Machine shops and small foundries need to take heavy handling, machine loading and grinding off their operators. They need a six-axis industrial robot arm that carries a gripper and workpiece, or a grinding spindle, of 20 kg in all. One arm should serve machines on every side of it, so it must turn the whole way round without a dead sector.

The arm bolts to the cell's steel bedplate and runs from a separate 400 V three-phase control cabinet that holds the servo drives. It works in coolant mist and grinding dust. It must hold its pose when the power fails. Users fix their own gripper hoses along the outside, so the arm needs places to attach them. Fitters must be able to zero it again after a repair.

It is a middle-priced product: cost matters, but not at the expense of accuracy or service life. About 1,500 are needed a year.

| Target or limit | Value |
|---|---|
| Payload | 20 kg, centred up to 100 mm ahead of the tool face and 80 mm off its axis |
| Reach to the wrist centre | 1,612 mm |
| Base rotation | full circle |
| Wrist tilt | at least ±115° |
| Wrist roll and tool roll | at least ±300° each |
| Speed, three main axes | at least 150°/s |
| Speed, wrist roll and tilt / tool roll | at least 380 / 550°/s |
| Repeatability | ±0.05 mm |
| Mass without cabinet | at most 280 kg |
| Fixed base, without mating plugs | at most 420 × 520 mm |
| Sealing | IP65 |
| Tool face | ISO 9409-1-50-7-M6 |
| Bedplate | 28 mm steel; four M20 on a 310 mm square; two 12 mm dowels 340 mm apart, 120 mm behind centre |

# The design

**What the load asks of each axis**

I number the axes A1 to A6 from the base up. The reach comes from a 160 mm shoulder offset, a 780 mm link arm, and a forearm whose wrist centre lies 655 mm along and 150 mm above the elbow: 160 + 780 + √(655² + 150²) = 1,612 mm. The tool face is 153 mm beyond the wrist centre, so the payload's centre can be 253 mm beyond it.

A2 is worst with the arm level and straight. With its 80 mm offset turned outward too, the payload gives 196 N × 1.717 m = 337 N m. I budget the link arm, forearm group and wrist at 44, 30 and 11 kg, centred at about 0.4, 0.95 and 1.5 m. They add 615 N m, for about 950 N m standing still. The same sum at the elbow gives about 310 N m. At the wrist, the load sits 265 mm from the tilt axis at most: 196 × 0.265 = 52 N m, and a little more for the fork. Tool roll holds 196 × 0.08 = 16 N m.

A counterbalance spring or cylinder would unload A2. But 950 N m is within what a reducer of this size carries all day, and a counterbalance adds mass to the column and another part to service. I leave it out.

**Reducers and motors**

At 1,612 mm, one arcminute of play moves the wrist by 0.47 mm. A planetary reducer's few arcminutes would let it wander by a millimetre or more as the load reverses, so A1 to A3 get cycloidal reducers and the wrist gets strain wave reducers. A spur pair ahead of a reducer does less harm. On A1, 0.06 mm of tooth play at 66.75 mm radius, divided by 36.75, is 0.04 mm at the wrist centre.

| Axis | Ratio | Motor | Axis rated / peak | Axis speed | Motor speed |
|---|---|---|---|---|---|
| A1 | 121:1 | 13 N m | 1,150 / 2,900 N m | 200°/s | 4,040 rpm |
| A2 | 136:1 | 13 N m | 1,400 / 3,600 N m | 175°/s | 3,960 rpm |
| A3 | 126:1 | 6 N m | 580 / 1,450 N m | 190°/s | 3,990 rpm |
| A4 | 81:1 | 1.6 N m | 72 / 127 N m | 430°/s | 5,810 rpm |
| A5 | 62:1 | 1.6 N m | 72 / 127 N m | 430°/s | 4,430 rpm |
| A6 | 50:1 | 1.6 N m | 33 / 73 N m | 630°/s | 5,250 rpm |

The large motors turn to 4,500 rpm and the small ones to 6,000. On A2 the motor straight into the 111:1 reducer would give 13 × 111 = 1,443 N m, almost no margin over the rating, so a 27/33 pair goes between them. A1 carries no weight, only inertia. With the arm stretched out I estimate 160 kg m², so 2,900 N m brings it to 200°/s in about 0.2 s.

**More than one turn, with cables through the middle**

A motor on the A1 axis would be simplest, but then thirteen cables would have to loop round the outside through a full turn. I put the motor on a tower 87 mm off the axis. It drives an 89-tooth wheel round a fixed cable tube of 52 mm bore. The cables twist between a clamp in the base and one on the column, with a slack loop below.

A fixed end stop would spoil the full circle. A 24 mm finger against a 32 mm sleeve at 222 mm radius costs 14.5°, which leaves 345.5°. So the sleeve sits on a sliding stop that the finger drags 13° each way. That gives 371.5° between contacts, and I use 370°.

**A one-sided link arm**

A fork round the elbow would be stiffer in twist, but it needs a second bearing and stops the forearm folding past. I hang the link arm on one side, as a hollow box with 10 mm walls. It narrows to 90 mm at the waist, where the box is about 105 mm deep at its edges. If the full 3,600 N m reached the waist, the stress would be 3.6 × 10⁶ / 88,000 = 41 MPa. Even notched, ductile iron endures about 120 MPa; twist at the open windows still has to be worked out. I choose it over aluminium because it is more than twice as stiff. The outer face bows out, so the 38 mm cable conduit runs inside the arm. Windows at both ends let the conduit through and give a driver access to the carrier screws.

**Keeping weight out of the wrist**

Each kilogram at the wrist centre costs A2 14 N m, so every casting from the elbow outward is aluminium A356. A wrist motor weighs about 2.1 kg and is 170 mm long. On the fork it would make the wrist bulky, and its cables would have to cross both the roll and the tilt joint. Two of them therefore sit behind the elbow, and the A6 motor sits in the forearm on its axis. No cable of the arm passes A4.

Connecting shafts run past the A6 motor, 38 mm off the axis. They are 14 mm thick because a 10 mm shaft over about 465 mm would whirl near 5,600 rpm, right at its working speed; 14 mm lifts that to 7,900. The price is a gap of only 1 mm to the motor's side.

A5 is driven through a hollow shaft and mitre gears. A6 runs through a shaft inside that one, mitre gears, a belt in the fork's cheek and a second mitre pair. At A6's peak the belt pulls 73 / 50 / 0.0159 = 92 N. The maker's rating for a 9 mm belt at 5,250 rpm must still confirm that, or the belt must be wider. These axes are coupled, and the controller has to correct for it.

The wrist's neck is weakest at a circlip groove: 68 mm outside, 62 mm across its two flats and 55 mm inside. Scaling A3's peak by lever, 1,450 × 0.307 / 0.925 = 480 N m, which gives about 30 MPa. The groove's corners can double or treble that, and sand-cast A356-T6 endures only about 60 MPa, so the wall must grow there unless a fatigue sum clears it.

**Making 1,500 sets a year**

The housings are hollow and full of bosses. At this volume dies wouldn't pay, so they are sand cast with cores and milled at the joints. That asks for even walls, metal paths thick enough to feed the heavy places, and cores that can be held and cleaned out. Base, column and link arm are ductile iron. Spur gears are case-hardening steel, hobbed; the wrist's shafts are turned from C45; the brackets, base cover and service cover are laser-cut steel sheet. Motors, reducers, mitre gears, bearings, seals, belt and connectors are bought.

**Assembly, zeroing and service**

The A1 reducer is screwed under the column, and both go down onto the base, where the carrier is screwed from below. Then come the cable tube, A1 pinion and motor, the A2 drive, the link arm and the elbow. The wrist and forearm are built on a bench and slide into the arm housing as a unit. The harness goes in last, before the service cover and the base are closed.

A1 to A5 each have a sprung feeler pin that finds a notch in the next link; A6 has two marks. The main reducers have oil plugs, and A1 drains through the base cover. Threads on column, link arm and arm housing take the user's hoses.

**Check against the brief**

- Payload: met for standing torque on every axis: 950 of 1,400 N m on A2, 310 of 580 on A3, under 60 of 72 at the wrist, 16 of 33 on A6.
- Reach: met, 1,612 mm.
- Base rotation: met, 370°. Wrist tilt: met, ±130°. Both rolls: met, ±350°.
- Speeds: met by gearing, at 175°/s or more on the main axes, 430°/s at the wrist and 630°/s at the tool. Rated torque is available only up to three quarters of top speed. All axes but A1 must pass that point to reach the brief's speeds, so their torque there has to be worked out.
- Repeatability: to be tested. There are no second encoders after the reducers, and I estimate the first natural frequency at only about 11 Hz. The reducers' lost motion and the play of all the gear pairs, 0.04 mm from A1's alone, must be added up first.
- Mass: met, 250 kg.
- Base: met, 370 × 464 mm over the sockets.
- IP65: to be tested. Joints have O-rings, lip seals, gaskets or liquid sealant.
- Tool face and bedplate: met. The M20 × 50 screws pass a 22 mm foot and use the plate's full 28 mm.
- Holding without power: every motor has a spring-closed brake. On A2 it must hold 950 / 136 = 7 N m, which its order doesn't name yet; to be tested under load.
- Service life: not shown. Reducers, bearings, belt, wrist neck and twisting cables must be worked out for a duty cycle, which the buyer hasn't given.
- Cost: not costed; to be priced for 1,500 a year before release.

Two more weak spots stay open. The conduit bends to a radius of about 50 mm at one end of A2's range and one end of A3's, by estimate. Moving cables usually need 7.5 diameters, or 60 mm for the 8 mm one inside, so a program that cycles there will wear conduit and cable early. The holders and guides must move to widen the bend. And the buffers stop an axis only at hand or teaching speed; after a crash at working speed, they and the A1 finger must be replaced. An arm that breaks through its stops can hit someone. So the stops of A1 to A3 must halt it from full speed with 20 kg, even if they are spent in doing so. That need is missed, and the arm can't be released until it is met. On A1, 160 kg m² at 200°/s carries 160 × 3.49² / 2 = 975 J. Even if the sleeve's 6 mm wall were crushed flat, the mean force would be 975 / 0.006, about 160 kN, far more than the 24 mm finger can carry. For each of the three axes I still have to work out a part that gives over a longer way, and the force that finger, lugs and castings then take while the motor is still driving. A loaded prototype must then prove it. The model doesn't have these stronger stops yet.

design.py (build123d, millimetres) builds the pieces and their assembly, and ends with product, the parts list, where each made piece names the folder of its shop programs. Its other words: bodies: what moves as one, the first standing still; joins: how the copies of a body hold; joints: a tree, each at 0 in the pose drawn; couples: gears, screws, belts and cables; followers: pushed along until they touch; cables: drawn only; order: each copy with the way it comes from, and how far; show: about six seconds of the product at work; stands: false if it is held, hung or bolted down; mounted: what a wall, door or bench holds; pushed: stays until it is moved on; part_of: the larger machine; yearly: how many are made in a year; spec: the ratings, loads, sizes and flows of such a product; drives: what moves each axis; tools: tool points with their payload; tolerances: datums, sizes and fits that matter, by piece. Part 1 of 4:

FILE: design.py
"""Six-axis industrial robot for 20 kg, reach 1612."""
from collections import namedtuple
from functools import cache, partial
from math import acos, atan2, cos, degrees, hypot, pi, radians, sin, sqrt, tan

from build123d import *


O, X, Y, Z = Vector(0, 0, 0), Vector(1, 0, 0), Vector(0, 1, 0), Vector(0, 0, 1)
ADD, CUT, KEEP = Mode.ADD, Mode.SUBTRACT, Mode.INTERSECT

# ---------------------------------------------------------------- Axes
SHOULDER = Vector(160, 0, 520)
LINK_LENGTH, ELBOW_OFFSET, FOREARM_LENGTH, HAND_LENGTH = 780, 150, 655, 153
POSE = {"A1": 55, "A2": -114, "A3": 95.5, "A4": 0, "A5": 0, "A6": 0}
RANGE = {"A1": (-185, 185), "A2": (-185, 65), "A3": (-138, 175), "A4": (-350, 350), "A5": (-130, 130), "A6": (-350, 350)}
ZEROED_AT = {"A1": 0, "A2": -110, "A3": 75}  # here the feeler pins find their notches; the wrist's axes are zeroed at 0
BEDPLATE_T = 28  # the foot stands on the cell's steel bedplate, which lies on the floor and takes the anchor screws

# Each link's frame has x along the link and y along the shoulder's axis.
BASE = Pos(0, 0, BEDPLATE_T)
COLUMN = BASE * Rot(0, 0, POSE["A1"] - 90)
LINK = COLUMN * Pos(SHOULDER) * Rot(0, POSE["A2"], 0)
ARM = LINK * Pos(LINK_LENGTH, 0, 0) * Rot(0, POSE["A3"], 0)
FOREARM = ARM * Pos(0, 0, ELBOW_OFFSET)
WRIST = FOREARM * Pos(FOREARM_LENGTH, 0, 0) * Rot(POSE["A4"], 0, 0)
FORK = WRIST * Rot(0, POSE["A5"], 0)
ELBOW, BEAM = X * LINK_LENGTH, Z * ELBOW_OFFSET

# ---------------------------------------------------------------- Standards
PITCH = {3: 0.5, 4: 0.7, 5: 0.8, 6: 1, 8: 1.25, 10: 1.5, 12: 1.75, 20: 2.5}
CLEARANCE = {3: 3.4, 4: 4.5, 5: 5.5, 6: 6.6, 8: 9, 10: 11, 12: 13.5, 20: 22}
CAP_HEAD = {3: (5.5, 2.5), 4: (7, 3), 5: (8.5, 4), 6: (10, 5), 8: (13, 6), 10: (16, 8), 12: (18, 10), 20: (30, 17)}  # ISO 4762: head, key
BUTTON_HEAD = {5: (9.5, 2.75, 3), 6: (10.5, 3.3, 4)}  # ISO 7380: head, height, key
BEARINGS = {"3007": (35, 62, 20), "6200": (10, 30, 9), "6304": (20, 52, 15), "6700": (10, 15, 4), "6804": (20, 32, 7), "6807": (35, 47, 7), "6900": (10, 22, 6), "6908": (40, 62, 12)}
CIRCLIPS = {22: (23, 1), 30: (31.4, 1.2), 52: (55, 2), 62: (65, 2)}  # DIN 472: groove, thickness
CORD, CORD_GROOVE = 2, (2.7, 1.6)  # O-ring groove: width, depth
DRILL_POINT, LEAD_IN, PILOT_PLAY, PRESS, SPOT_FACE = 140, 0.5, 0.06, 0.02, 2
SEAT_D, SEAT_HOLE, SEAT_STOCK, SEAT_CUTTER = 10.6, 7, 1.5, 2.5  # back-faced seats of the M6 screws that sit in pockets
DRAFT = 2  # degrees, in cast pockets
DOWEL_POSITION, DOWEL_SLIP = 0.025, 5.03  # dowel holes: their zone, and their size in the piece that slides onto the dowels
SHIM = 0.5  # DIN 988; each is picked in steps of 0.05 to set its mesh
GAUGE_HEAD, GAUGE_REACH, A1_GAUGE_REACH, NOTCH_DEPTH = 9, 12, 33, 1.5  # reach: from a cartridge's seat to the next link

# ---------------------------------------------------------------- Bought drives
Motor = namedtuple("Motor", "frame body length flange pilot pcd screw spline teeth shaft")
LARGE_MOTOR = Motor(120, 218, 242, 10, 110, 130, 8, 22, 16, 35)
ELBOW_MOTOR = Motor(110, 138, 150, 12, 95, 130, 8, 19, 14, 30)
WRIST_MOTOR = Motor(60, 166, 170, 10, 40, 63, 4, 9, 10, 20)
MOTOR_PILOT, MOTOR_SEAL, MOTOR_BEARING = 4, 7, -4
Cycloid = namedtuple("Cycloid", "flange body carrier length flange_from flange_to case_pcd case_n case_screw carrier_pcd carrier_n carrier_screw cranks sun stub bore")
A1_GEAR = Cycloid(270, 224, 200, 85, 58, 80, 247, 16, 10, 170, 12, 12, 138, 84, 80, 63)
A2_GEAR = Cycloid(230, 188, 168, 93, 35, 60, 208, 24, 8, 148, 24, 8, 90, 30, 25, 0)
A3_GEAR = Cycloid(184, 148, 128, 72, 27, 45, 166, 16, 8, 108, 18, 8, 70, 24, 30, 0)
MAIN_MODULE, MAIN_PINION, A1_WHEEL, A2_WHEEL, MAIN_FACE = 1.5, 27, 89, 33, 15
WRIST_MODULE, WRIST_PINION, WRIST_WHEEL, WRIST_FACE, WRIST_HUB = 1, 29, 47, 10, 12
A5_PINION, A5_WHEEL = 34, 42  # the A4 pinion passes this wheel on its way in
Mitre = namedtuple("Mitre", "module teeth face back hub bore front")
LARGE_MITRE, SMALL_MITRE = Mitre(1.5, 30, 8, 38, 32, 20 - PRESS, 25), Mitre(1, 24, 5, 23, 19, 10, 10)
PULLEY_D, BELT_WIDTH, BELT_T, BELT_CENTRES = 30.7, 9, 2, 85  # HTD 5M, 20 teeth, belt 280
ROLLER_D, ROLLER_WIDTH, ROLLER_FOOT, ROLLER_Z, ROLLER_THROW = 26, 10, 2, 10.4, 1.5  # turning its hub takes up or gives 1.5 of belt

# ---------------------------------------------------------------- Base
FOOT, FOOT_T, ANCHOR_SQUARE = 370, 22, 310
DRUM_D, COVER_T, COVER_Z = 360, 0.8, (23, 253)
COVER_GAP, COVER_SCREW_AT, COVER_SCREW_Z = 35, 39, (31, 245)  # degrees each side of the junction box
RIM_D, RIM_Z, RIM_PAD_ANGLE = 368, (254, 278), 235
FRAME_D, FRAME_BORE, DECK_Z = 320, 300, (178, 200)
BOX_W, BOX_Y, BOX_MID, BOX_WINDOW = 200, 245, 138, (156, 184)
PLATE_SIZE, PLATE_T, GASKET_T, GASKET_SQUEEZED = (196, 224), 4, 3, 2
INSERT_D, CLAMP_BORE, CLAMP_D, CLAMP_T, CLAMP_FEET = 48, 47.4, 56, 12, (48, 64)  # harness clamps
TAG_T, TAG_REACH = 2, 13  # ring terminals of the earth leads
BOARD_SIZE, BOARD_T, BOARD_HOLES, BOARD_UP, STANDOFF = (140, 96), 1.6, (130, 86), 41, 10
SUMP_D, SUMP_DEPTH, CARRIER_RING, CABLE_WAY, CABLE_WALL = 134, 2, 142, Vector(0, FRAME_D / 2, 110), 16
TUBE_D, TUBE_BORE, TUBE_FLANGE, TUBE_FLANGE_T, TUBE_TOP = 60, 52, 88, 6, 322
DRAIN_ANGLE, DRAIN_R, DRAIN_Z, DRAIN_OPENING = 30, 178.5, 187.5, 16  # A1 drains through the base cover
WEEP_ANGLE, WEEP_Z, WEEP_D, WEEP_DEPTH = 150, 202, 10, 20  # water that gets under the column runs off the deck here, behind the base cover
STOP_R, STOP_D, STOP_SLEEVE = 222, 20, (32, 30)
STOP_TRACK, STOP_SLOT, STOP_PLAY, STOP_HEIGHT, STOP_SHOE, STOP_SWING = 28, 8, 0.12, 44, 7, 13  # shoe and swing: degrees each way
FINGER_D, FINGER_ROOT, FINGER_Z, FINGER_KNEE, FINGER_DIP, FINGER_END, FINGER_BENDS = 24, 76, 340, 176, 18, 264, (40, 28)

# ---------------------------------------------------------------- Column
TABLE_Z, TABLE_FLAT, GEAR_ROOM = (280, 315), -176, 24
TABLE_LUGS = ((205, 191), (25, 193), (-16, 188))  # angle, radius
TOWER_ANGLE, TOWER_TOP, TOWER_BEARING, A1_GEAR_Z = 168, 405, 326, 287
SHOULDER_D, A2_CASE_Y, A2_MOTOR_Y = 234, -35, 48
UPRIGHT = ((312, 8, 126, -84, 84, 34), (345, 17, 122, -56, 64, 28), (392, -12, 192, -33, 50, 20), (440, -4, 238, -31, 45, 18), (490, 8, 250, -30, 42, 18), (565, 58, 230, -28, 38, 18))  # z, x0, x1, y0, y1, corner
UPRIGHT_WALL = 19  # measured level, which leaves 11 across the sloping walls of the neck
HUMP_X = 130
A2_STOP_ANGLE, A2_STOP_HALF, A2_STOP_R, A2_LUG = 286, 10, 131, (14, 78)
A2_STOP_RADII, A2_ROOT_HALF, A2_ROOT_Y, A2_FLARE_Y = (119, 143), 16, (A2_CASE_Y + 4, 22), -80  # behind its buffers the lug widens into a root of its own depth
BUFFER_D, BUFFER_H, BUFFER_Y, A2_LUG_END = 22, 25, -96, -109
BRACKET_T, BRACKET_X, BRACKET_Y, BRACKET_LEGS = 4, (-118, 36), -104, (36, 58)
CONDUIT_D, HOLDER_HEIGHT, HOLDER_SCREWS = 38, 32, 22
LOWER_HOLDER = Vector(-26, BRACKET_Y - BRACKET_T - HOLDER_HEIGHT, 351)
BRACKET_EYE = Vector(-92, BRACKET_Y, LOWER_HOLDER.Z)

# ---------------------------------------------------------------- Link arm
LINK_ENDS = (97, 78)  # radii at shoulder and elbow
LINK_WAIST = ((100, 84), (240, 63), (380, 48), (470, 45), (560, 49), (660, 61))  # x, half width
LINK_RIDGE = ((-110, -148), (0, -186), (175, -237), (400, -262), (615, -238), (780, -186), (870, -148))  # x, y
LINK_BELLY = ((-110, -104), (0, -113), (110, -130), (260, -141), (460, -143), (640, -137), (780, -112), (870, -103))  # x, y
LINK_ROOF, LINK_WALL, LINK_EDGE = 0.28, 10, 11
LINK_FACE_Y, LINK_FLOOR_Y, LINK_PILOT, LINK_RELIEF = -95, -113, 4, 6
LINK_WINDOWS = (((0, 84), (62, 50)), ((780, 66), (714, 46)))  # pairs of circles: x, radius
LINK_PADS, LINK_PAD_HALF, LINK_PAD_HOLES = ((172, -240), (622, -240)), 27, 36
LINK_EAR, LINK_EAR_ANGLE = ((-76, -50), (-130, -19, 30), (-150, 28, 12), (-76, 40)), 174  # carries the A2 gauge cartridge
A3_LUG_END, A3_LUG_HALF = -92, 14
CONDUIT_GUIDES, GUIDE_BOSS_T = [Vector(x, -184, 0) for x in (145, 625)], 20

# ---------------------------------------------------------------- Arm housing and forearm
ELBOW_D, A3_CASE_Y, A3_MOTOR_Y = 188, -50, 4
ARM_REAR, ARM_FRONT, ARM_WALL, ARM_SIDE = -72, 295, 7, 70
ARM_BEAM = ((-72, 71, 106, 185, 9), (50, 69, 94, 190, 20), (160, 67, 85, 200, 36), (240, 64, 86, 213, 62))  # x, half width, z0, z1, corner
ARM_WEB = ((22, -84, 160, -47, -2, 12), (65, -74, 178, -48, 20, 22), (118, -66, 222, -56, 52, 30))  # z, x0, x1, y0, y1, corner
WEB_WALL, WEB_RIB_X = 16, 62  # over the elbow the web is cored out from inside the beam, up to a rib behind its pocket
ARM_BOSS_X, ARM_BOSS_Y, ARM_BOSS_Z = (25, 175), 45, 206
A3_STOP_ANGLE, A3_STOP_R, A3_BUFFER_H = 18.5, 122, 15
SERVICE_AT, SERVICE_SIZE, SERVICE_WINDOW, SERVICE_T = Vector(127, ARM_SIDE, 139), (140, 82), (108, 64), 2
FOAM_T, FOAM_SQUEEZED = 1.5, 1  # gaskets of the service and belt covers
HANGER_KNEE, HANGER_TAB, TAB_SEAT = Vector(177, -ARM_SIDE, 74), (42, 40), 22  # start of the bend; the tab's length and width; the holder's place on it
UPPER_HOLDER_TILT, HANGER_BEND = 38, 50  # the bend turns the holder's mouth outward, so that the conduit passes the link arm when the elbow folds back
FOREARM_D, TUBE_FRONT, GEARBOX_FRONT, WRIST_D = 130, 432, 484, 122
BULKHEAD, PINION_BEARING, GEAR_FLOOR, A5_GEAR_X, A4_GEAR_X = (358, 378), 403.5, 406, 409, 421
SPUR_ROOM_D = 100  # its wall feeds the front flange as the casting freezes
SHAFT_D, HOLLOW_D, HOLLOW_BORE, PIN_D = 10, 20, 12, 3
SLEEVE_D, SLEEVE_LENGTH, SLEEVE_SPLINE, SLEEVE_OFF, SLEEVE_MOUTH = 18, 33, 16, 5, 13

# ---------------------------------------------------------------- Wrist
NECK_REAR, NECK_SEAT = -145, -135
NECK = ((WRIST_D, -139, 3), (90, -119, 50), (69, -76, 220), (68, -26))  # diameter, x, blend
BARREL_Y, BARREL_D, TRUNNION_Y = (-42, 32), 110, -56
FLOAT = 0.5  # end play of the fork's support bearing
NECK_BEARING = LARGE_MITRE.back + SHIM
A5_SCREW_GAP = 30  # degrees each side of the neck, where its bearing seat leaves no depth for a screw of the reducer
A5_STOP_ANGLE, A5_BUFFER_R, A5_BUFFER_H, A5_OVERRUN = 139, 23.5, 10, 5  # buffers on the bridge meet the neck just past the range
RATING_AT, RATING_SIZE, RATING_T = Vector(-81, 1 - BARREL_Y[1], 6), (44, 14), 0.5
CHEEK_Y, BELT_FLOOR_Y, CHEEK_X, CHEEK_H, CHEEK_CORNER = (-72, -44), -59, (-44, 132), 96, 36
BRIDGE_X, BRIDGE_D, BRIDGE_END_Y, A5_OUTPUT_Y, FAR_CHEEK_Y = 90, 64, 68, 71, 80
NOSE_D, NOSE_X = 84, 116
WAVE_PILOT = {"A4": 85, "A5": 70, "A6": 60}
COVER_HEIGHT, FAR_COVER_HEIGHT, COVER_WALL, COVER_SCREWS = 19, 15, 4, (44, 31)
CROSS_BEARINGS, CROSS_END, PULLEY_Y, PULLEY_PIN, MITRE_PIN = (28, 43), 81, 60, 77, 18.5  # from the wrist's middle plane
CROSS_SEAT = (CROSS_BEARINGS[0] - SHIM, CROSS_BEARINGS[1] + BEARINGS["6200"][2] + SHIM)  # shoulder and circlip
FLANGE_D, FLANGE_T, FLANGE_PCD, FLANGE_CENTRE, FLANGE_PILOT = 63, 12, 50, 31.5, 20  # ISO 9409-1-50-7-M6


# ---------------------------------------------------------------- Sketches and features
def square_to(at, way):
    """The plane through a point, square to a direction."""
    across = Y if abs(way.X) > 0.99 else X
    return Plane(origin=at, x_dir=across - way * across.dot(way), z_dir=way)


def polar(radius, angle, first=X, second=Y):
    return (first * cos(radians(angle)) + second * sin(radians(angle))) * radius


def evenly(count):
    return [(k + 0.5) * 360 / count for k in range(count)]


def in_pockets(*angles):
    return [middle + angle for middle in evenly(4) for angle in angles]


def on_circle(at, way, pcd, angles):
    plane = square_to(at, way)
    return [plane.from_local_coords(polar(pcd / 2, angle)) for angle in angles]


def on_grid(at, way, width, height, rows=(-1, 1)):
    plane = square_to(at, way)
    return [plane.from_local_coords((i * width / 2, j * height / 2, 0)) for i in (-1, 1) for j in rows]


def outline(*corners):
    """A polygon; a third number rounds that corner."""
    with BuildSketch() as sketch:
        with BuildLine():
            Polyline(*[corner[:2] for corner in corners], close=True)
        make_face()
        for corner in corners:
            if len(corner) > 2:
                fillet(sketch.vertices().sort_by_distance((*corner[:2], 0))[0], corner[2])
    return sketch.sketch


def panel(u0, u1, v0, v1, corner=0):
    with BuildSketch() as sketch:
        with Locations(((u0 + u1) / 2, (v0 + v1) / 2)):
            RectangleRounded(u1 - u0, v1 - v0, corner) if corner else Rectangle(u1 - u0, v1 - v0)
    return sketch.sketch


def centred(width, height, corner=0):
    return panel(-width / 2, width / 2, -height / 2, height / 2, corner)


def disc(d):
    with BuildSketch() as sketch:
        Circle(d / 2)
    return sketch.sketch


def egg(first, second):
    """Two circles (x, radius) and their tangents."""
    (x0, r0), (x1, r1) = sorted((first, second))
    c = (r0 - r1) / (x1 - x0)
    s = sqrt(1 - c * c)
    with BuildSketch() as sketch:
        with BuildLine():
            left = ThreePointArc((x0 + r0 * c, r0 * s), (x0 - r0, 0), (x0 + r0 * c, -r0 * s))
            right = ThreePointArc((x1 + r1 * c, -r1 * s), (x1 + r1, 0), (x1 + r1 * c, r1 * s))
            Line(left @ 1, right @ 0)
            Line(right @ 1, left @ 0)
        make_face()
    return sketch.sketch


def pad(sketch, at, way, length, mode=ADD):
    return extrude(square_to(Vector(at), way) * sketch, length, dir=way, mode=mode)


def side_pad(sketch, y0, y1, mode=ADD):
    """Extrudes a side view (x, z) from y0 up to y1."""
    return pad(sketch, Y * y1, -Y, y1 - y0, mode)


def rods(d, spots, way, length, mode=ADD):
    with Locations(*[square_to(Vector(at), way) for at in spots]):
        Cylinder(d / 2, length, align=(Align.CENTER, Align.CENTER, Align.MIN), mode=mode)


def rod(d, at, way, length, mode=ADD):
    return pad(disc(d), at, way, length, mode)


def spun(sketch, at=O, way=Z, mode=ADD):
    """Revolves a half section (radius, height)."""
    across = square_to(at, way).x_dir
    return revolve(Plane(origin=at, x_dir=across, z_dir=across.cross(way)) * sketch, Axis(at, way), mode=mode)


def turned(profile, at=O, way=Z, mode=ADD):
    """Revolves corners (diameter, height, radius of the corner if it has one)."""
    return spun(outline(*[(d / 2, *rest) for d, *rest in profile]), at, way, mode)


def ring(bore, d, z0, z1, mode=ADD):
    return turned([(bore, z0), (d, z0), (d, z1), (bore, z1)], mode=mode)


def stacked(rows, wall=0, mode=ADD):
    """Lofts upward through rounded rectangles (z, x0, x1, y0, y1, corner)."""
    return loft([Plane.XY.offset(z) * panel(x0 + wall, x1 - wall, y0 + wall, y1 - wall, max(r - wall, 5)) for z, x0, x1, y0, y1, r in rows], mode=mode)


def vault(ridge, slope, half, depth, lift=0, mode=KEEP):
    """A roof along a ridge (x, y) that falls by slope to each side, and all within depth under it."""
    sections = []
    for x, y in ridge:
        roof = [Vector(x, y + lift + slope * (hypot(z, 6) - 6), z) for z in (half * k for k in (-1, -0.6, -0.3, -0.1, 0, 0.1, 0.3, 0.6, 1))]
        walls = Wire.make_polygon([roof[-1], roof[-1] + Y * depth, roof[0] + Y * depth, roof[0]], close=False)
        sections.append(Face(Wire([Edge.make_spline(roof), *walls.edges()])))
    return loft(sections, mode=mode)


def blend(part, radius):
    """Fillets the line where the last feature meets the body."""
    fillet(part.edges(Select.NEW), radius)


# Machined features. "way" points out of the metal, toward the tool.
Facing = namedtuple("Facing", "name at way size inner", defaults=(0,))  # size: a diameter, or width and height
Bore = namedtuple("Bore", "name at way d depth fit", defaults=(False,))
Spigot = namedtuple("Spigot", "name at way d depth clear")
Groove = namedtuple("Groove", "name at way bore d width")
Notch = namedtuple("Notch", "name at way along length depth", defaults=(NOTCH_DEPTH,))  # a 90 degree vee
Seats = namedtuple("Seats", "name spots way depth")  # spot faces at the far end of through holes
Holes = namedtuple("Holes", "name spots way d depth thread thread_depth pitch sink sink_depth reamed", defaults=(0, 0, 0, 0, 0, False))
Bolts = namedtuple("Bolts", "name spots way size length grip")  # spots lie in the joint face, and way points to the heads


def threads(name, spots, way, size, depth, pitch=0):
    pitch = pitch or PITCH[size]
    return Holes(name, spots, way, round(size - pitch + 0.01, 1), depth + 2 * pitch, size, depth, pitch)


def tapped(bolts):
    return threads(bolts.name, bolts.spots, bolts.way, bolts.size, bolts.length - bolts.grip + 2 * PITCH[bolts.size])


def cleared(bolts):
    """Clearance holes, drilled from the joint face."""
    return Holes(bolts.name, bolts.spots, -bolts.way, CLEARANCE[bolts.size], bolts.grip + 0.5)


def back_faced(bolts):
    """Clearance holes whose head seats are cut through the hole, from the joint face."""
    return [cleared(bolts)._replace(d=SEAT_HOLE, depth=bolts.grip + SEAT_CUTTER + 0.2), Seats(bolts.name, bolts.spots, -bolts.way, bolts.grip)]


def spot_face(name, at, way, depth=1):
    return Bore(name, at + way * depth, way, 16, depth)


def sunk(bolts, depth):
    """Counterbored clearance holes, drilled from the heads' side."""
    spots = [at + bolts.way * (bolts.grip + depth) for at in bolts.spots]
    return Holes(bolts.name, spots, bolts.way, CLEARANCE[bolts.size], bolts.grip + depth + 0.5, sink=CAP_HEAD[bolts.size][0] + 1, sink_depth=depth)


def dowelled(name, spots, way, d, depth):
    return Holes(name, spots, way, d, depth, reamed=True)


def circlip_groove(at, way, bore):
    d, thickness = CIRCLIPS[bore]
    return Groove("circlip groove", at, way, bore, d, thickness + 0.1)


def drill(holes):
    profile = [(0, 0)]
    if holes.sink or holes.thread:
        d, depth = (holes.sink, holes.sink_depth) if holes.sink else (holes.thread, holes.thread_depth)
        profile += [(d, 0), (d, -depth), (holes.d, -depth)]
    else:
        profile += [(holes.d, 0)]
    profile += [(holes.d, -holes.depth), (0, -holes.depth - holes.d / 2 / tan(radians(DRILL_POINT / 2)))]
    cutter = turned(profile, mode=Mode.PRIVATE)
    with Locations(*[square_to(at, holes.way) for at in holes.spots]):
        add(cutter, mode=CUT)


def cut_notch(notch):
    half, rise = notch.along * notch.length / 2, notch.depth + 2
    root = notch.at - notch.way * notch.depth
    vee = Plane(origin=root - half, x_dir=notch.way.cross(notch.along), z_dir=notch.along) * outline((0, 0), (rise, rise), (-rise, rise))
    extrude(vee, notch.length, dir=notch.along, mode=CUT)
    turned([(0, 0.02), (2 * rise, rise + 0.02), (0, rise + 0.02)], root + half, notch.way, CUT)


def machine(features):
    for f in features:
        if isinstance(f, Bore):
            mouth = [(f.d + 2 * LEAD_IN, 0), (f.d, -LEAD_IN)] if f.fit else [(f.d, 0)]
            turned([(0, 0), *mouth, (f.d, -f.depth), (0, -f.depth)], f.at, f.way, CUT)
        elif isinstance(f, Spigot):
            turned([(f.d - 2 * LEAD_IN, 0), (f.d, -LEAD_IN), (f.d, -f.depth), (f.clear, -f.depth), (f.clear, 0)], f.at, f.way, CUT)
        elif isinstance(f, Groove):
            rod(f.d, f.at, f.way, f.width, CUT)
        elif isinstance(f, Holes):
            drill(f)
        elif isinstance(f, Seats):
            rods(SEAT_D, [at - f.way * f.depth for at in f.spots], -f.way, SEAT_CUTTER, CUT)
        elif isinstance(f, Notch):
            cut_notch(f)


# ---------------------------------------------------------------- Places that follow from the sizes
TOWER = polar(MAIN_MODULE * (MAIN_PINION + A1_WHEEL) / 2, TOWER_ANGLE)
A1_MOTOR_AT = TOWER + Z * TOWER_TOP
A2_MOTOR_AT = SHOULDER + Vector(-MAIN_MODULE * (MAIN_PINION + A2_WHEEL) / 2, A2_MOTOR_Y, 0)
SHAFT_Y = WRIST_MODULE * (WRIST_PINION + WRIST_WHEEL) / 2
A4_MOTOR_AT, A5_MOTOR_AT = (Vector(ARM_REAR, side * SHAFT_Y, 0) for side in (-1, 1))
BOX_AT = Vector(0, BOX_Y, BOX_MID)
STOP_AT = Vector(0, STOP_R, RIM_Z[0])
KEEPER_AT = STOP_AT - Y * 6
LOAD_BOSSES = [Vector(x, side * ARM_BOSS_Y, ARM_BOSS_Z) for x in ARM_BOSS_X for side in (-1, 1)]
FINGER_PIN_AT, FINGER_PIN, FINGER_HOLE = Vector(FINGER_ROOT + 12, 0, FINGER_Z), (10, 50), 10.2  # a hardened pin holds the finger against its twist
ROLLER_AT = Vector(BELT_CENTRES / 2, BELT_FLOOR_Y, ROLLER_Z)
HANGER_PLANE = Plane(origin=HANGER_KNEE - Y * BRACKET_T, x_dir=polar(1, -UPPER_HOLDER_TILT, X, Z), z_dir=Y)
HOLDER_WAY, HOLDER_FOOT = (polar(1, HANGER_BEND + angle, HANGER_PLANE.x_dir, Y) for angle in (0, 90))
TAB_PLANE = Plane(origin=HANGER_KNEE + (Y - HOLDER_FOOT * 2) * BRACKET_T, x_dir=HOLDER_WAY, z_dir=HOLDER_FOOT)
UPPER_HOLDER = TAB_PLANE.from_local_coords((TAB_SEAT, 0, -HOLDER_HEIGHT))


def motor_bolts(motor, at, way, length):
    return Bolts("motor screws", on_circle(at, way, motor.pcd, evenly(4)), way, motor.screw, length, motor.flange)


def case_bolts(gear, at, way, length):
    return Bolts("reducer case screws", on_circle(at, way, gear.case_pcd, evenly(gear.case_n)), way, gear.case_screw, length, gear.flange_to - gear.flange_from)


def carrier_bolts(gear, at, way, length, grip):
    return Bolts("carrier screws", on_circle(at, way, gear.carrier_pcd, evenly(gear.carrier_n)), way, gear.carrier_screw, length, grip)


def buffer_seats(centre, radius, middle, half_angle, half_width):
    """Place and direction of the two buffers on a stop lug."""
    ways = [(middle + side * half_angle, side) for side in (-1, 1)]
    return [(centre + Y * BUFFER_Y + polar(radius, a, X, Z) + polar(half_width, a + side * 90, X, Z), polar(1, a + side * 90, X, Z)) for a, side in ways]


ANCHORS = Bolts("anchor screws", on_grid(O, Z, ANCHOR_SQUARE, ANCHOR_SQUARE), Z, 20, FOOT_T + BEDPLATE_T, FOOT_T)
A1_CARRIER = carrier_bolts(A1_GEAR, Z * DECK_Z[1], -Z, 40, DECK_Z[1] - DECK_Z[0])
TUBE_BOLTS = Bolts("cable tube screws", on_circle(Z * DECK_Z[0], -Z, 75, evenly(4)), -Z, 5, 16, TUBE_FLANGE_T)
PLATE_BOLTS = Bolts("connector plate screws", on_grid(BOX_AT, Y, 178, 150, (-1, 0, 1)) + on_grid(BOX_AT, Y, 84, 204), Y, 5, 16, PLATE_T + GASKET_SQUEEZED)
KEEPER_BOLTS = Bolts("keeper screws", [KEEPER_AT + Vector(side * x, y) for x, y in ((86, 18), (24, -19)) for side in (-1, 1)], Z, 6, 12, BRACKET_T)
COVER_SPOTS = [(270, COVER_SCREW_Z[0]), *[(90 + side * COVER_SCREW_AT, z) for side in (-1, 1) for z in COVER_SCREW_Z]]
COVER_BOLTS = [Bolts("cover screw", [polar(DRUM_D / 2 - COVER_T, a) + Z * z], polar(1, a), 5, 10, COVER_T) for a, z in COVER_SPOTS]
BASE_EARTH = Bolts("earth screw", [Vector(62, FRAME_D / 2, 110)], Y, 6, 10, TAG_T)
LINK_EARTH = BASE_EARTH._replace(spots=[ELBOW + Vector(-26, LINK_FLOOR_Y, -12)], way=-Y)
CLAMPS = {"base": (CABLE_WAY + Y * 3, Y, 180), "column": (Z * (TUBE_TOP + 3), Z, 250)}  # each end of the harness's twist: place, direction, angle of the foot
CLAMP_BOLTS = {body: Bolts("clamp screws", [on_circle(at, way, 2 * reach, [angle])[0] for reach in CLAMP_FEET], way, 6, 20, CLAMP_T) for body, (at, way, angle) in CLAMPS.items()}
PINCH_BOLT = Bolts("pinch screw", [Vector(35, -8, CLAMP_T / 2)], -Y, 5, 20, 8)
A1_CASE = case_bolts(A1_GEAR, Z * TABLE_Z[0], -Z, 40)
A1_MOTOR_BOLTS = motor_bolts(LARGE_MOTOR, A1_MOTOR_AT, Z, 20)
A2_CASE = case_bolts(A2_GEAR, SHOULDER + Y * A2_CASE_Y, -Y, 40)
A2_MOTOR_BOLTS = motor_bolts(LARGE_MOTOR, A2_MOTOR_AT, Y, 20)
BRACKET_BOLTS = Bolts("bracket screws", [Vector(x, BRACKET_Y - 24, TABLE_Z[1]) for x in (-95, 6)], Z, 8, 16, BRACKET_T)
LOWER_HOLDER_BOLTS = Bolts("holder screws", [LOWER_HOLDER + Vector(side * HOLDER_SCREWS / 2, HOLDER_HEIGHT, 0) for side in (-1, 1)], Y, 5, 12, BRACKET_T)
A2_CARRIER = carrier_bolts(A2_GEAR, Y * LINK_FACE_Y, -Y, 30, LINK_FACE_Y - LINK_FLOOR_Y - SPOT_FACE)
A3_CARRIER = carrier_bolts(A3_GEAR, ELBOW + Y * LINK_FACE_Y, -Y, 30, LINK_FACE_Y - LINK_FLOOR_Y - SPOT_FACE)
GUIDE_BOLTS = Bolts("guide screws", [at + Vector(side * HOLDER_SCREWS / 2, HOLDER_HEIGHT, 0) for at in CONDUIT_GUIDES for side in (-1, 1)], Y, 5, 25, 16)
A3_CASE = case_bolts(A3_GEAR, Y * A3_CASE_Y, -Y, 35)
A3_MOTOR_BOLTS = motor_bolts(ELBOW_MOTOR, Y * A3_MOTOR_Y, Y, 25)
A4_MOTOR_BOLTS, A5_MOTOR_BOLTS = (motor_bolts(WRIST_MOTOR, at + BEAM, -X, 16) for at in (A4_MOTOR_AT, A5_MOTOR_AT))
A6_MOTOR_BOLTS = motor_bolts(WRIST_MOTOR, X * BULKHEAD[0], -X, 16)
HANGER_BOLTS = Bolts("hanger screws", [Vector(x, -ARM_SIDE, 112) for x in (168, 188)], -Y, 8, 16, BRACKET_T)
UPPER_HOLDER_BOLTS = Bolts("holder screws", [UPPER_HOLDER + HOLDER_FOOT * HOLDER_HEIGHT + HOLDER_WAY * (side * HOLDER_SCREWS / 2) for side in (-1, 1)], HOLDER_FOOT, 5, 12, BRACKET_T)
SERVICE_BOLTS = Bolts("service cover screws", on_grid(SERVICE_AT, Y, SERVICE_SIZE[0] - 16, SERVICE_SIZE[1] - 16), Y, 5, 12, SERVICE_T + FOAM_SQUEEZED)
FOREARM_BOLTS = Bolts("forearm screws", on_circle(X * ARM_FRONT, -X, 116, in_pockets(-17, 0, 17)), -X, 6, 20, 9)
GEARBOX_BOLTS = Bolts("gear housing screws", on_circle(X * TUBE_FRONT, X, 111, in_pockets(-21, -7, 7, 21)), X, 6, 20, 8)
A4_CASE = Bolts("A4 case screws", on_circle(X * GEARBOX_FRONT, -X, 109, in_pockets(-16, 0, 16)), -X, 6, 16, 8)
A4_OUTPUT = Bolts("A4 output screws", on_circle(X * NECK_REAR, X, 104, evenly(8)), X, 6, 16, NECK_SEAT - NECK_REAR)
A5_CASE = Bolts("A5 case screws", on_circle(Y * BARREL_Y[1], Y, 99, [angle for angle in evenly(12) if abs(angle - 180) > A5_SCREW_GAP]), Y, 4, 30, 22)
A5_OUTPUT = Bolts("A5 output screws", on_circle(Y * A5_OUTPUT_Y, Y, 58, evenly(8)), Y, 5, 12, 6)
BRIDGE_AT = Vector(BRIDGE_X, BRIDGE_END_Y, 0)
BRIDGE_BOLTS = Bolts("bridge screws", on_circle(BRIDGE_AT, Y, 46, evenly(4)), Y, 6, 20, 6)
A6_CASE = Bolts("A6 case screws", on_circle(X * NOSE_X, X, 74, evenly(12)), X, 4, 30, 22)
FLANGE_BOLTS = Bolts("flange screws", on_circle(O, Z, FLANGE_PCD, evenly(8)), Z, 4, 12, 7)
BELT_COVER_BOLTS = Bolts("cover screws", [Vector(COVER_SCREWS[0], CHEEK_Y[0], side * COVER_SCREWS[1]) for side in (-1, 1)], -Y, 6, 20, 10)
FAR_COVER_BOLTS = Bolts("cover screws", [Vector(COVER_SCREWS[0], FAR_CHEEK_Y, side * COVER_SCREWS[1]) for side in (-1, 1)], Y, 6, 16, 6)
ROLLER_BOLT = Bolts("roller screw", [ROLLER_AT + X * ROLLER_THROW], -Y, 5, 25, 16)
FOREARM_DOWELS, GEARBOX_DOWELS = (on_circle(X * x, X, 112, (90, 270)) for x in (ARM_FRONT, TUBE_FRONT))
BRIDGE_DOWELS = on_circle(BRIDGE_AT, Y, 46, (90, 270))
A2_BUFFERS = buffer_seats(SHOULDER, A2_STOP_R, A2_STOP_ANGLE, A2_STOP_HALF, 0)
A3_BUFFERS = buffer_seats(Y * -9, A3_STOP_R, A3_STOP_ANGLE, 0, 17)
A5_BUFFERS = [(X * BRIDGE_X + way * A5_BUFFER_R, way) for way in (polar(1, side * A5_STOP_ANGLE, X, Z) for side in (1, -1))]
# Zeroing: a probe on the gauge cartridge presses its feeler pin onto the next link, and finds the notch there. A6 is set by two marks.
A1_GAUGE_R, A3_GAUGE_R, A3_GAUGE_ANGLE, A4_GAUGE_X, A5_GAUGE_Y = 177, 118, 180 + ZEROED_AT["A3"], GEARBOX_FRONT - 4, -39.5
NOTCHES = {"A1": Notch("zero notch", polar(A1_GAUGE_R, TABLE_LUGS[0][0] + ZEROED_AT["A1"] - 90) + Z * RIM_Z[1], Z, polar(1, TABLE_LUGS[0][0] + ZEROED_AT["A1"] - 90), 36),
           "A2": Notch("zero notch", SHOULDER + polar(A2_STOP_R, LINK_EAR_ANGLE - ZEROED_AT["A2"], X, Z) + Y * A2_LUG_END, -Y, polar(1, LINK_EAR_ANGLE - ZEROED_AT["A2"], X, Z), 36),
           "A3": Notch("zero notch", Vector(LINK_LENGTH - A3_STOP_R, A3_LUG_END, 0), Y, X, 40),
           "A4": Notch("zero notch", Vector(A4_GAUGE_X, WRIST_D / 2, 0), Y, X, 24),
           "A5": Notch("zero notch", Vector(0, A5_GAUGE_Y - 2, 43), Z, Y, 10)}
GAUGES = {"A1": (polar(A1_GAUGE_R, TABLE_LUGS[0][0]) + Z * (RIM_Z[1] + A1_GAUGE_REACH), Z),
          "A2": (polar(A2_STOP_R, LINK_EAR_ANGLE, X, Z) + Y * (A2_LUG_END - GAUGE_REACH), -Y),
          "A3": (polar(A3_GAUGE_R, A3_GAUGE_ANGLE, X, Z) + Y * (A3_LUG_END + GAUGE_REACH), Y),
          "A4": (Vector(A4_GAUGE_X - FOREARM_LENGTH, WRIST_D / 2 + GAUGE_REACH, 0), Y),
          "A5": (Vector(0, A5_GAUGE_Y, NOTCHES["A5"].at.Z + GAUGE_REACH), Z)}
# Oil and grease plugs: place, direction
LARGE_PLUGS = [(Vector(-20, 92, TABLE_Z[1]), Z), (SHOULDER + Vector(48, A2_MOTOR_Y, 58), Y), (SHOULDER + Vector(38, A2_MOTOR_Y, -68), Y)]
SMALL_PLUGS = [(Vector(side * 65, A3_MOTOR_Y, 0), Y) for side in (-1, 1)]
# The wrist's three gear rooms are filled with semi-fluid grease, and each has a plug to fill it and one to drain it.
A4_PLUG = (Vector(448, 0, 56), Z)
FOREARM_PLUGS = [(Vector(350, 0, -62.5), -Z), (Vector(385, 0, -60.5), -Z)]  # motor room, gear room
BARREL_PLUGS = [(Y * 10 + way * 53, way) for way in (Z, X)]
BRIDGE_PLUGS = [(Vector(BELT_CENTRES, -20, 30), Z), (Vector(BRIDGE_X, 40, 31), Z)]
DRAIN = (polar(DRAIN_R, DRAIN_ANGLE) + Z * DRAIN_Z, polar(1, DRAIN_ANGLE))


def gauge_hole(axis):
    at, way = GAUGES[axis]
    return threads("gauge cartridge", [at], way, 8, 13, 1)


def gauge_seat(axis, depth=1):
    return [spot_face("gauge seat", *GAUGES[axis], depth), gauge_hole(axis)]


def grease_holes(plugs, wall):
    return [threads("grease plug", [at + way * 4], way, 10, 14, 1)._replace(depth=wall + 4) for at, way in plugs]


# ---------------------------------------------------------------- Castings: the cast form, then what is machined
@cache
def cast_base_frame():
    seat = DRUM_D - 2 * COVER_T
    with BuildPart() as frame:
        pad(centred(FOOT, FOOT, 16), O, Z, FOOT_T)
        fillet(frame.edges().group_by(Axis.Z)[-1], 4)
        turned([(0, FOOT_T - 5), (seat, FOOT_T - 5), (seat, 38), (FRAME_D, 42, 8), (FRAME_D, 228, 8), (seat, 238), (seat, RIM_Z[0]), (RIM_D, RIM_Z[0], 3), (RIM_D, RIM_Z[1], 3), (0, RIM_Z[1])])
        pad(panel(-BOX_W / 2, BOX_W / 2, 100, BOX_Y), O, Z, RIM_Z[0])  # junction box
        pad(centred(BOX_W - 20, BOX_WINDOW[1] + 10, 12), (0, FRAME_D / 2, BOX_MID), Y, BOX_Y - 20 - FRAME_D / 2, CUT)
        pad(centred(*BOX_WINDOW, 12), BOX_AT, -Y, 21, CUT)
        turned([(0, 0), (FRAME_BORE, 0), (FRAME_BORE - 6, DECK_Z[0], 12), (0, DECK_Z[0])], mode=CUT)
        turned([(0, DECK_Z[1] + 4), (216, DECK_Z[1] + 4), (224, DECK_Z[1] - 4), (FRAME_BORE - 3, DECK_Z[1] - 4, 8), (FRAME_BORE, 240), (330, 256), (330, RIM_Z[1]), (0, RIM_Z[1])], mode=CUT)
        rod(TUBE_BORE + 20, CABLE_WAY, -Y, CABLE_WALL)
        rod(TUBE_BORE, CABLE_WAY, -Y, CABLE_WALL, CUT)
        rods(18, CLAMP_BOLTS["base"].spots, -Y, 8)
        rod(24, DRAIN[0], -DRAIN[1], DRAIN_R - FRAME_D / 2 + 4)
        pad(Rot(0, 0, RIM_PAD_ANGLE) * panel(175, RIM_D / 2 + 0.5, -24, 24), Z * (RIM_Z[0] + 5), Z, RIM_Z[1] - RIM_Z[0] - 10)
    return frame.part


ANCHOR_HOLES = Holes("anchor holes", [at + Z * FOOT_T for at in ANCHORS.spots], Z, CLEARANCE[ANCHORS.size], FOOT_T + 5)
BASE_FRAME = [
    Facing("foot", Y * (BOX_Y - FOOT / 2) / 2, -Z, (FOOT, BOX_Y + FOOT / 2)),
    Facing("deck, screw seats", Z * DECK_Z[0], -Z, 194),
    Bore("deck, O-ring recess", Z * DECK_Z[0], -Z, TUBE_D + 2 * CORD_GROOVE[0], CORD_GROOVE[1]),
    tapped(TUBE_BOLTS),
    dowelled("locating holes", [Vector(side * 170, 120, 0) for side in (-1, 1)], -Z, 12, 14),
    Bore("carrier seat", Z * (DECK_Z[1] + 4), Z, A1_GEAR.carrier, 4, True),
    Bore("oil sump", Z * DECK_Z[1], Z, SUMP_D, SUMP_DEPTH),
    Bore("cable tube seat", Z * (DECK_Z[1] - SUMP_DEPTH), Z, TUBE_D, 24, True),
    Holes("sump outlet", [DRAIN[1] * (SUMP_D / 2 - 7) + Z * (DECK_Z[1] - SUMP_DEPTH)], Z, 12, 14),
    threads("oil drain", [DRAIN[0]], DRAIN[1], 12, 12, 1.5)._replace(depth=DRAIN_R - SUMP_D / 2 + 5),
    Holes("weep hole", [polar(FRAME_D / 2, WEEP_ANGLE) + Z * WEEP_Z], polar(1, WEEP_ANGLE), WEEP_D, WEEP_DEPTH),
    cleared(A1_CARRIER), NOTCHES["A1"],
    Facing("keeper seat", KEEPER_AT, Z, (BOX_W, 58)), tapped(KEEPER_BOLTS),
    Facing("gasket seat", Vector(0, BOX_Y, RIM_Z[0] / 2), Y, (BOX_W, RIM_Z[0])),
    tapped(PLATE_BOLTS), tapped(BASE_EARTH), tapped(CLAMP_BOLTS["base"]),
    *map(tapped, COVER_BOLTS)]


def stop_track(width, half_angle):
    with BuildSketch() as sketch:
        with BuildLine(mode=Mode.PRIVATE):
            middle = CenterArc((0, -STOP_R), STOP_R, 90 - half_angle, 2 * half_angle)
        SlotArc(middle, width)
    return sketch.sketch


def make_base_frame():
    with BuildPart() as frame:
        add(cast_base_frame())
        machine([ANCHOR_HOLES, *BASE_FRAME])
        pad(stop_track(STOP_TRACK, STOP_SHOE + STOP_SWING), STOP_AT - Z * STOP_SLOT, Z, STOP_SLOT, CUT)
    return frame.part


def sector(centre, r0, r1, a0, a1, corner=0):
    """A piece of a ring, in side view."""
    with BuildSketch() as sketch:
        with BuildLine():
            inner, outer = (CenterArc((centre.X, centre.Z), r, a0, a1 - a0) for r in (r0, r1))
            Line(inner @ 0, outer @ 0)
            Line(inner @ 1, outer @ 1)
        make_face()
        if corner:
            fillet(sketch.vertices(), corner)
    return sketch.sketch


def upright_hollow():
    with BuildPart() as hollow:
        stacked([(TABLE_Z[1] + 5, *UPRIGHT[1][1:]), *UPRIGHT[1:5]], UPRIGHT_WALL)
        rod(SHOULDER_D - 8, SHOULDER + Y * A2_CASE_Y, Y, A2_MOTOR_Y - A2_CASE_Y, CUT)
    return hollow.part


@cache
def cast_column():
    low, top = TABLE_Z
    stop, root = ((A2_STOP_ANGLE - half, A2_STOP_ANGLE + half) for half in (A2_STOP_HALF, A2_ROOT_HALF))
    with BuildPart() as column:
        turned([(0, low), (RIM_D, low), (RIM_D, top, 7), (0, top)])
        pad(panel(-100, 100, -200, TABLE_FLAT), Z * low, Z, top - low, CUT)
        pad(panel(-76, 76, TABLE_FLAT, -130, 8), Z * low, Z, top - low)
        for angle, radius in TABLE_LUGS:
            pad(Rot(0, 0, angle) * panel(160, radius, -12, 12, 5), Z * low, Z, top - low)
        stacked(UPRIGHT)
        blend(column, 8)
        turned([(0, A2_CASE_Y), (SHOULDER_D, A2_CASE_Y), (SHOULDER_D, 24, 25), (SHOULDER_D - 30, A2_MOTOR_Y, 4), (0, A2_MOTOR_Y)], SHOULDER, Y)
        pad(centred(LARGE_MOTOR.frame + 4, LARGE_MOTOR.frame + 4, 14), A2_MOTOR_AT, -Y, 30)
        side_pad(outline((SHOULDER.X + 10, SHOULDER.Z + 60), (SHOULDER.X + 90, SHOULDER.Z + 60), (SHOULDER.X + 90, SHOULDER.Z + 106, 5), (SHOULDER.X + 10, SHOULDER.Z + 115)), -6, 22)
        side_pad(sector(SHOULDER, *A2_STOP_RADII, *stop), A2_LUG_END, A2_FLARE_Y)
        loft([square_to(Y * y, -Y) * sector(SHOULDER, *A2_STOP_RADII, *span) for y, span in ((A2_FLARE_Y, stop), (A2_ROOT_Y[0], root))], ruled=True)
        side_pad(sector(SHOULDER, 112, A2_STOP_RADII[1], *root), *A2_ROOT_Y)
        pad(outline((-66, top - 1), (66, top - 1), (42, 361, 45), (-42, 361, 45)), X * HUMP_X, X, -50)  # seat of the stop finger
        turned([(0, top - 1), (96, top - 1), (82, 324, 6), (82, 358, 6), (112, 366, 3), (112, 380, 3), (92, 383, 2), (92, 390), (104, 393), (0, 393)], TOWER)
        pad(centred(LARGE_MOTOR.frame, LARGE_MOTOR.frame, 14), A1_MOTOR_AT, -Z, 14)
        rods(18, CLAMP_BOLTS["column"].spots, -Z, 12)
        add(upright_hollow(), mode=CUT)
        pad(centred(64, 44, 16), (72, 0, 352), Y, 100, CUT)  # core window
        pad(centred(56, 42, 8), (HUMP_X - 2, -2, FINGER_Z - 3), -X, HUMP_X - FINGER_ROOT + 2)
        turned([(0, -10), (A2_GEAR.body - 8, -10), (A2_GEAR.body - 8, A2_MOTOR_Y - 16, 8), (0, A2_MOTOR_Y - 16)], SHOULDER, Y, CUT)  # oil room
        rods(20, [at for at in A2_MOTOR_BOLTS.spots if at.X > A2_MOTOR_AT.X], -Y, 23)  # keeps the screws out of the oil
    return column.part


OIL_HOLES = [threads("oil plug", [at], way, 18, 20, 1.5) for at, way in LARGE_PLUGS]
TABLE_HOLES = [tapped(BRACKET_BOLTS)._replace(depth=42), OIL_HOLES[0], tapped(CLAMP_BOLTS["column"])]

COLUMN_CUTS = [
    Facing("A1 flange", Z * TABLE_Z[0], -Z, RIM_D + 24, A1_GEAR.body - 10),
    Bore("A1 pilot and gear room", Z * TABLE_Z[0], -Z, A1_GEAR.body, GEAR_ROOM, True),
    Bore("tube seal seat", Z * (TABLE_Z[0] + GEAR_ROOM), -Z, 75, 8, True),
    Bore("tube way", Z * (TABLE_Z[0] + GEAR_ROOM + 8), -Z, TUBE_D + 4, 42),
    tapped(A1_CASE),
    Facing("A1 motor seat", A1_MOTOR_AT, Z, (LARGE_MOTOR.frame + 2,) * 2, 70),
    Bore("A1 motor pilot", A1_MOTOR_AT, Z, LARGE_MOTOR.pilot, MOTOR_PILOT + 1, True),
    Bore("pinion bearing seat", A1_MOTOR_AT - Z * (MOTOR_PILOT + 1), Z, 62, TOWER_TOP - MOTOR_PILOT - 1 - TOWER_BEARING, True),
    Bore("pinion way", TOWER + Z * (TABLE_Z[0] + GEAR_ROOM), -Z, 50, 28),
    circlip_groove(TOWER + Z * (TOWER_BEARING + BEARINGS["3007"][2]), Z, 62),
    threads("A1 motor screws", A1_MOTOR_BOLTS.spots, Z, LARGE_MOTOR.screw, 17), *gauge_seat("A1", TABLE_Z[1] - GAUGES["A1"][0].Z),
    Holes("feeler guide", [polar(A1_GAUGE_R, TABLE_LUGS[0][0]) + Z * TABLE_Z[0]], -Z, 3.1, 21),
    Facing("A2 flange", SHOULDER + Y * A2_CASE_Y, -Y, SHOULDER_D + 1, A2_GEAR.body - 10),
    Bore("A2 pilot", SHOULDER + Y * A2_CASE_Y, -Y, A2_GEAR.body, 35, True),
    tapped(A2_CASE), NOTCHES["A2"],
    threads("fork pocket threads", [Vector(side * 57, TABLE_FLAT, 296) for side in (-1, 1)], -Y, 12, 18),
    threads("dress pack threads", [Vector(x, TABLE_FLAT, 296) for x in (-23, 0, 23)], -Y, 5, 8),
    Facing("A2 motor seat", SHOULDER + Y * A2_MOTOR_Y, Y, SHOULDER_D + 4),
    Bore("A2 motor pilot", A2_MOTOR_AT, Y, LARGE_MOTOR.pilot, MOTOR_PILOT + 1, True),
    Bore("A2 pinion way", A2_MOTOR_AT - Y * (MOTOR_PILOT + 1), Y, 50, 16),
    tapped(A2_MOTOR_BOLTS),
    *OIL_HOLES[1:],
    dowelled("stop finger seat", [Vector(HUMP_X, 0, FINGER_Z)], X, FINGER_D + 0.1, HUMP_X - FINGER_ROOT + 8),  # the finger is drawn bar, so its seat has the play
    dowelled("finger pin", [FINGER_PIN_AT + Y * (FINGER_PIN[1] / 2 + 1)], Y, FINGER_PIN[0] - PRESS, FINGER_PIN[1] + 2),
    *[threads("buffer stud", [at], way, 6, 12) for at, way in A2_BUFFERS]]


def make_column():
    with BuildPart() as column:
        add(cast_column())
        machine(TABLE_HOLES + COLUMN_CUTS)
    return column.part


def link_plan(wall=0):
    """The waisted side view of the link arm."""
    r0, r1 = (r - wall for r in LINK_ENDS)
    start, end = polar(r0, 82), ELBOW + polar(r1, 99)
    with BuildSketch() as sketch:
        with BuildLine():
            flank = Spline(start, *[(x, half - wall) for x, half in LINK_WAIST], end, tangents=(polar(1, -8), polar(1, 9)))
            mirror(flank, Plane.XZ)
            ThreePointArc(start, (-r0, 0), (start.X, -start.Y))
            ThreePointArc(end, (LINK_LENGTH + r1, 0), (end.X, -end.Y))
        make_face()
    return sketch.sketch


@cache
def link_body(wall=0):
    with BuildPart() as body:
        side_pad(link_plan(wall), -280, -90)
        vault(LINK_RIDGE, LINK_ROOF, 110, 200, wall)
        vault(LINK_BELLY, -0.04, 110, -200, -wall)
        fillet([edge for edge in body.edges() if edge.geom_type != GeomType.LINE], max(LINK_EDGE - wall, 4))
    return body.part


@cache
def cast_link_arm():
    with BuildPart() as link:
        add(link_body())
        for x, y in LINK_PADS:
            side_pad(outline((x - 13, -LINK_PAD_HALF, 3), (x + 13, -LINK_PAD_HALF, 3), (x + 4, 0, 10), (x + 13, LINK_PAD_HALF, 3), (x - 13, LINK_PAD_HALF, 3), (x - 4, 0, 10)), y, y + 18)
        side_pad(sector(O, 70, A2_STOP_R + 13, *A2_LUG, 2), BUFFER_Y - 12, BUFFER_Y + 11)  # stop cam, as wide as the buffers
        rod(A2_GEAR.flange + 2, Y * (LINK_FACE_Y + 2), Y, 20, CUT)
        side_pad(outline(*LINK_EAR), GAUGES["A2"][0].Y - 1, A2_LUG_END - 2)
        side_pad(panel(LINK_LENGTH - A3_STOP_R - A3_LUG_HALF, LINK_LENGTH - A3_STOP_R + A3_LUG_HALF, -A3_LUG_HALF, A3_LUG_HALF, 5), -142, A3_LUG_END)
        add(link_body(LINK_WALL), mode=CUT)
        for at in CONDUIT_GUIDES:
            pad(centred(40, 24, 6), at + Y * HOLDER_HEIGHT, Y, GUIDE_BOSS_T)
        for centre, gear, window in zip((O, ELBOW), (A2_GEAR, A3_GEAR), LINK_WINDOWS):
            rod(gear.carrier + 18, centre + Y * (LINK_FACE_Y + LINK_PILOT), -Y, 44)
            rod(gear.carrier_pcd - 32, centre + Y * (LINK_FACE_Y + LINK_PILOT), -Y, LINK_PILOT + LINK_RELIEF, CUT)
            side_pad(egg(*window), -280, -144, CUT)
            turned([(0, -LINK_FLOOR_Y), (2 * window[0][1] - 1, -LINK_FLOOR_Y, 2), (2 * window[0][1] - 1, 146), (0, 146)], centre, -Y, CUT)
    return link.part


LINK_CLAMP_HOLES = Holes("clamping holes", [centre + Vector(0, LINK_FACE_Y - LINK_RELIEF, side * 26) for centre in (O, ELBOW) for side in (-1, 1)], Y, 6.6, 13)
LINK_ARM = [
    *[cut for centre, gear in ((O, A2_GEAR), (ELBOW, A3_GEAR)) for cut in (
        Facing("hub", centre + Y * (LINK_FACE_Y + LINK_PILOT), Y, gear.carrier + 20, gear.carrier - 10),
        Bore("carrier seat", centre + Y * (LINK_FACE_Y + LINK_PILOT), Y, gear.carrier, LINK_PILOT, True))],
    *gauge_seat("A2"), NOTCHES["A3"], sunk(GUIDE_BOLTS, GUIDE_BOSS_T - GUIDE_BOLTS.grip),
    sunk(A2_CARRIER, SPOT_FACE), sunk(A3_CARRIER, SPOT_FACE), threads("earth screw", LINK_EARTH.spots, -Y, LINK_EARTH.size, 15),
    *[threads("dress pack threads", [Vector(x, y, side * LINK_PAD_HOLES / 2) for side in (-1, 1)], -Y, 6, 9) for x, y in LINK_PADS]]


def make_link_arm():
    with BuildPart() as link:
        add(cast_link_arm())
        machine([LINK_CLAMP_HOLES, *LINK_ARM])
    return link.part


def beam(wall=0, mode=ADD):
    rows = [(x + (wall and 16) * (x == ARM_REAR), *rest) for x, *rest in ARM_BEAM]
    return loft([Plane.YZ.offset(x) * panel(wall - half, half - wall, z0 + wall, z1 - wall, max(r - wall, 5)) for x, half, z0, z1, r in rows], mode=mode)


def web_hollow(wall=WEB_WALL):
    with BuildPart() as hollow:
        stacked([(z, x0, WEB_RIB_X, y0, y1, 30) for z, x0, _, y0, y1, _ in ARM_WEB[1:]], wall)
        rod(ELBOW_D - 2 * (WEB_WALL - wall), Y * -ARM_SIDE, Y, 2 * ARM_SIDE, CUT)
        blend(hollow, 3)
    return hollow.part


def screw_pockets(at, floor, x0, x1, rib):
    """Four pockets round the forearm's axis, with ribs between them."""
    flare, root = (length * tan(radians(DRAFT)) for length in (80 - floor / 2, floor / 2))
    with BuildPart() as pockets:
        turned([(160, x0 - flare), (floor, x0, 1.5), (floor, x1, 1.5), (160, x1 + flare)], at, X)
        for angle in range(0, 360, 90):
            pad(Rot(0, 0, angle) * outline((0, -rib / 2 - root), (81, flare - rib / 2), (81, rib / 2 - flare), (0, rib / 2 + root)), at + X * (x0 - 2), X, x1 - x0 + 4, CUT)
    return pockets.part


@cache
def cast_arm_housing():
    horn = [(-8, 80, 165, 24), (-58, 97, 156, 21), (-90, 103, 141, 17), (-119, 105, 137, 17)]  # y, radii, half width
    with BuildPart() as arm:
        beam()
        turned([(0, 205), (FOREARM_D - 14, 205), (FOREARM_D + 1, 232, 20), (FOREARM_D + 1, ARM_FRONT), (0, ARM_FRONT)], BEAM, X)
        stacked(ARM_WEB)
        turned([(0, A3_CASE_Y), (ELBOW_D, A3_CASE_Y), (ELBOW_D, A3_MOTOR_Y, 10), (0, A3_MOTOR_Y)], O, Y)
        loft([square_to(Y * y, -Y) * (Rot(0, 0, A3_STOP_ANGLE) * panel(r0, r1, -half, half, 4 + half - 17)) for y, r0, r1, half in horn], ruled=True)
        side_pad(Rot(0, 0, A3_GAUGE_ANGLE) * panel(86, 107, -10, 10, 3), A3_LUG_END + 2, -32)  # ear of the gauge cartridge
        side_pad(Rot(0, 0, A3_GAUGE_ANGLE) * panel(86, A3_GAUGE_R + 10, -10, 10, 6), A3_LUG_END + 2, GAUGES["A3"][0].Y + 1)
        rods(22, LOAD_BOSSES, -Z, 30)
        side_pad(panel(154, 238, 100, 134, 8), -ARM_SIDE, -30)
        pad(centred(*SERVICE_SIZE, 8), SERVICE_AT, -Y, 25)
        beam(ARM_WALL, CUT)
        add(web_hollow(), mode=CUT)
        side_pad(panel(156, 200, 100, 124, 8), -ARM_SIDE + 2, -ARM_SIDE + 20)  # metal behind the hanger's screws
        rods(13, SERVICE_BOLTS.spots, -Y, 16)
        rods(16, LOAD_BOSSES, -Z, 20)
        rod(86, BEAM + X * 230, X, 70, CUT)  # room for the A6 motor and the connecting shafts
        pad(centred(2 * SHAFT_Y + 23, 23, 11), BEAM + X * 230, X, 70, CUT)
        pad(centred(*SERVICE_WINDOW, 10), SERVICE_AT, -Y, 25, CUT)
        side_pad(outline((WEB_RIB_X, 80, 4), (100, 34, 6), (156, 80, 4)), -36, 60, CUT)  # lightening pocket
        rod(ELBOW_D + 2, Y * A3_CASE_Y, -Y, 40, CUT)
        rod(156, Y * A3_MOTOR_Y, Y, 50, CUT)  # room for the A3 motor
        add(screw_pockets(BEAM, 102, 254, ARM_FRONT - FOREARM_BOLTS.grip - SEAT_STOCK, 38), mode=CUT)
    return arm.part


ARM_CLAMP_HOLES = Holes("clamping holes", [Y * A3_MOTOR_Y + polar(A3_GEAR.case_pcd / 2, angle, X, Z) for angle in (157.5, 225, 270, 337.5)], Y, 5.5, 58)
ARM_HOUSING = [
    Facing("A3 flange", Y * A3_CASE_Y, -Y, ELBOW_D + 1, A3_GEAR.body - 10),
    Bore("A3 pilot", Y * A3_CASE_Y, -Y, A3_GEAR.body, 30, True),
    tapped(A3_CASE), tapped(HANGER_BOLTS), *gauge_seat("A3"),
    threads("dress pack threads", [Vector(x, -ARM_SIDE, 118) for x in (208, 230)], -Y, 6, 8),
    threads("cable clip thread", [Vector(ARM_FRONT - 7, -FOREARM_D / 2 - 0.5, ELBOW_OFFSET + 11)], -Y, 5, 8),
    Facing("A3 motor seat", Y * A3_MOTOR_Y, Y, 154),
    Bore("A3 motor pilot", Y * A3_MOTOR_Y, Y, ELBOW_MOTOR.pilot, MOTOR_PILOT + 1, True),
    Bore("A3 shaft way", Y * (A3_MOTOR_Y - MOTOR_PILOT - 1), Y, 70, 24),
    tapped(A3_MOTOR_BOLTS), tapped(SERVICE_BOLTS),
    *[threads("buffer stud", [at], way, 6, 12) for at, way in A3_BUFFERS],
    threads("oil plugs", [at for at, _ in SMALL_PLUGS], Y, 10, 12, 1)._replace(depth=26),
    Facing("wrist motor seats", Vector(ARM_REAR, 0, 145), -X, (146, 84)),
    *[Bore("wrist motor pilot", at + BEAM, -X, WRIST_MOTOR.pilot, 20, True) for at in (A4_MOTOR_AT, A5_MOTOR_AT)],
    tapped(A4_MOTOR_BOLTS), tapped(A5_MOTOR_BOLTS),
    Facing("forearm flange", BEAM + X * ARM_FRONT, X, FOREARM_D + 4),
    *back_faced(FOREARM_BOLTS._replace(spots=[at + BEAM for at in FOREARM_BOLTS.spots])),
    dowelled("dowels", [at + BEAM for at in FOREARM_DOWELS], X, DOWEL_SLIP, 8),
    threads("load threads", LOAD_BOSSES, Z, 8, 12)]


def make_arm_housing():
    with BuildPart() as arm:
        add(cast_arm_housing())
        machine([ARM_CLAMP_HOLES, *ARM_HOUSING])
    return arm.part
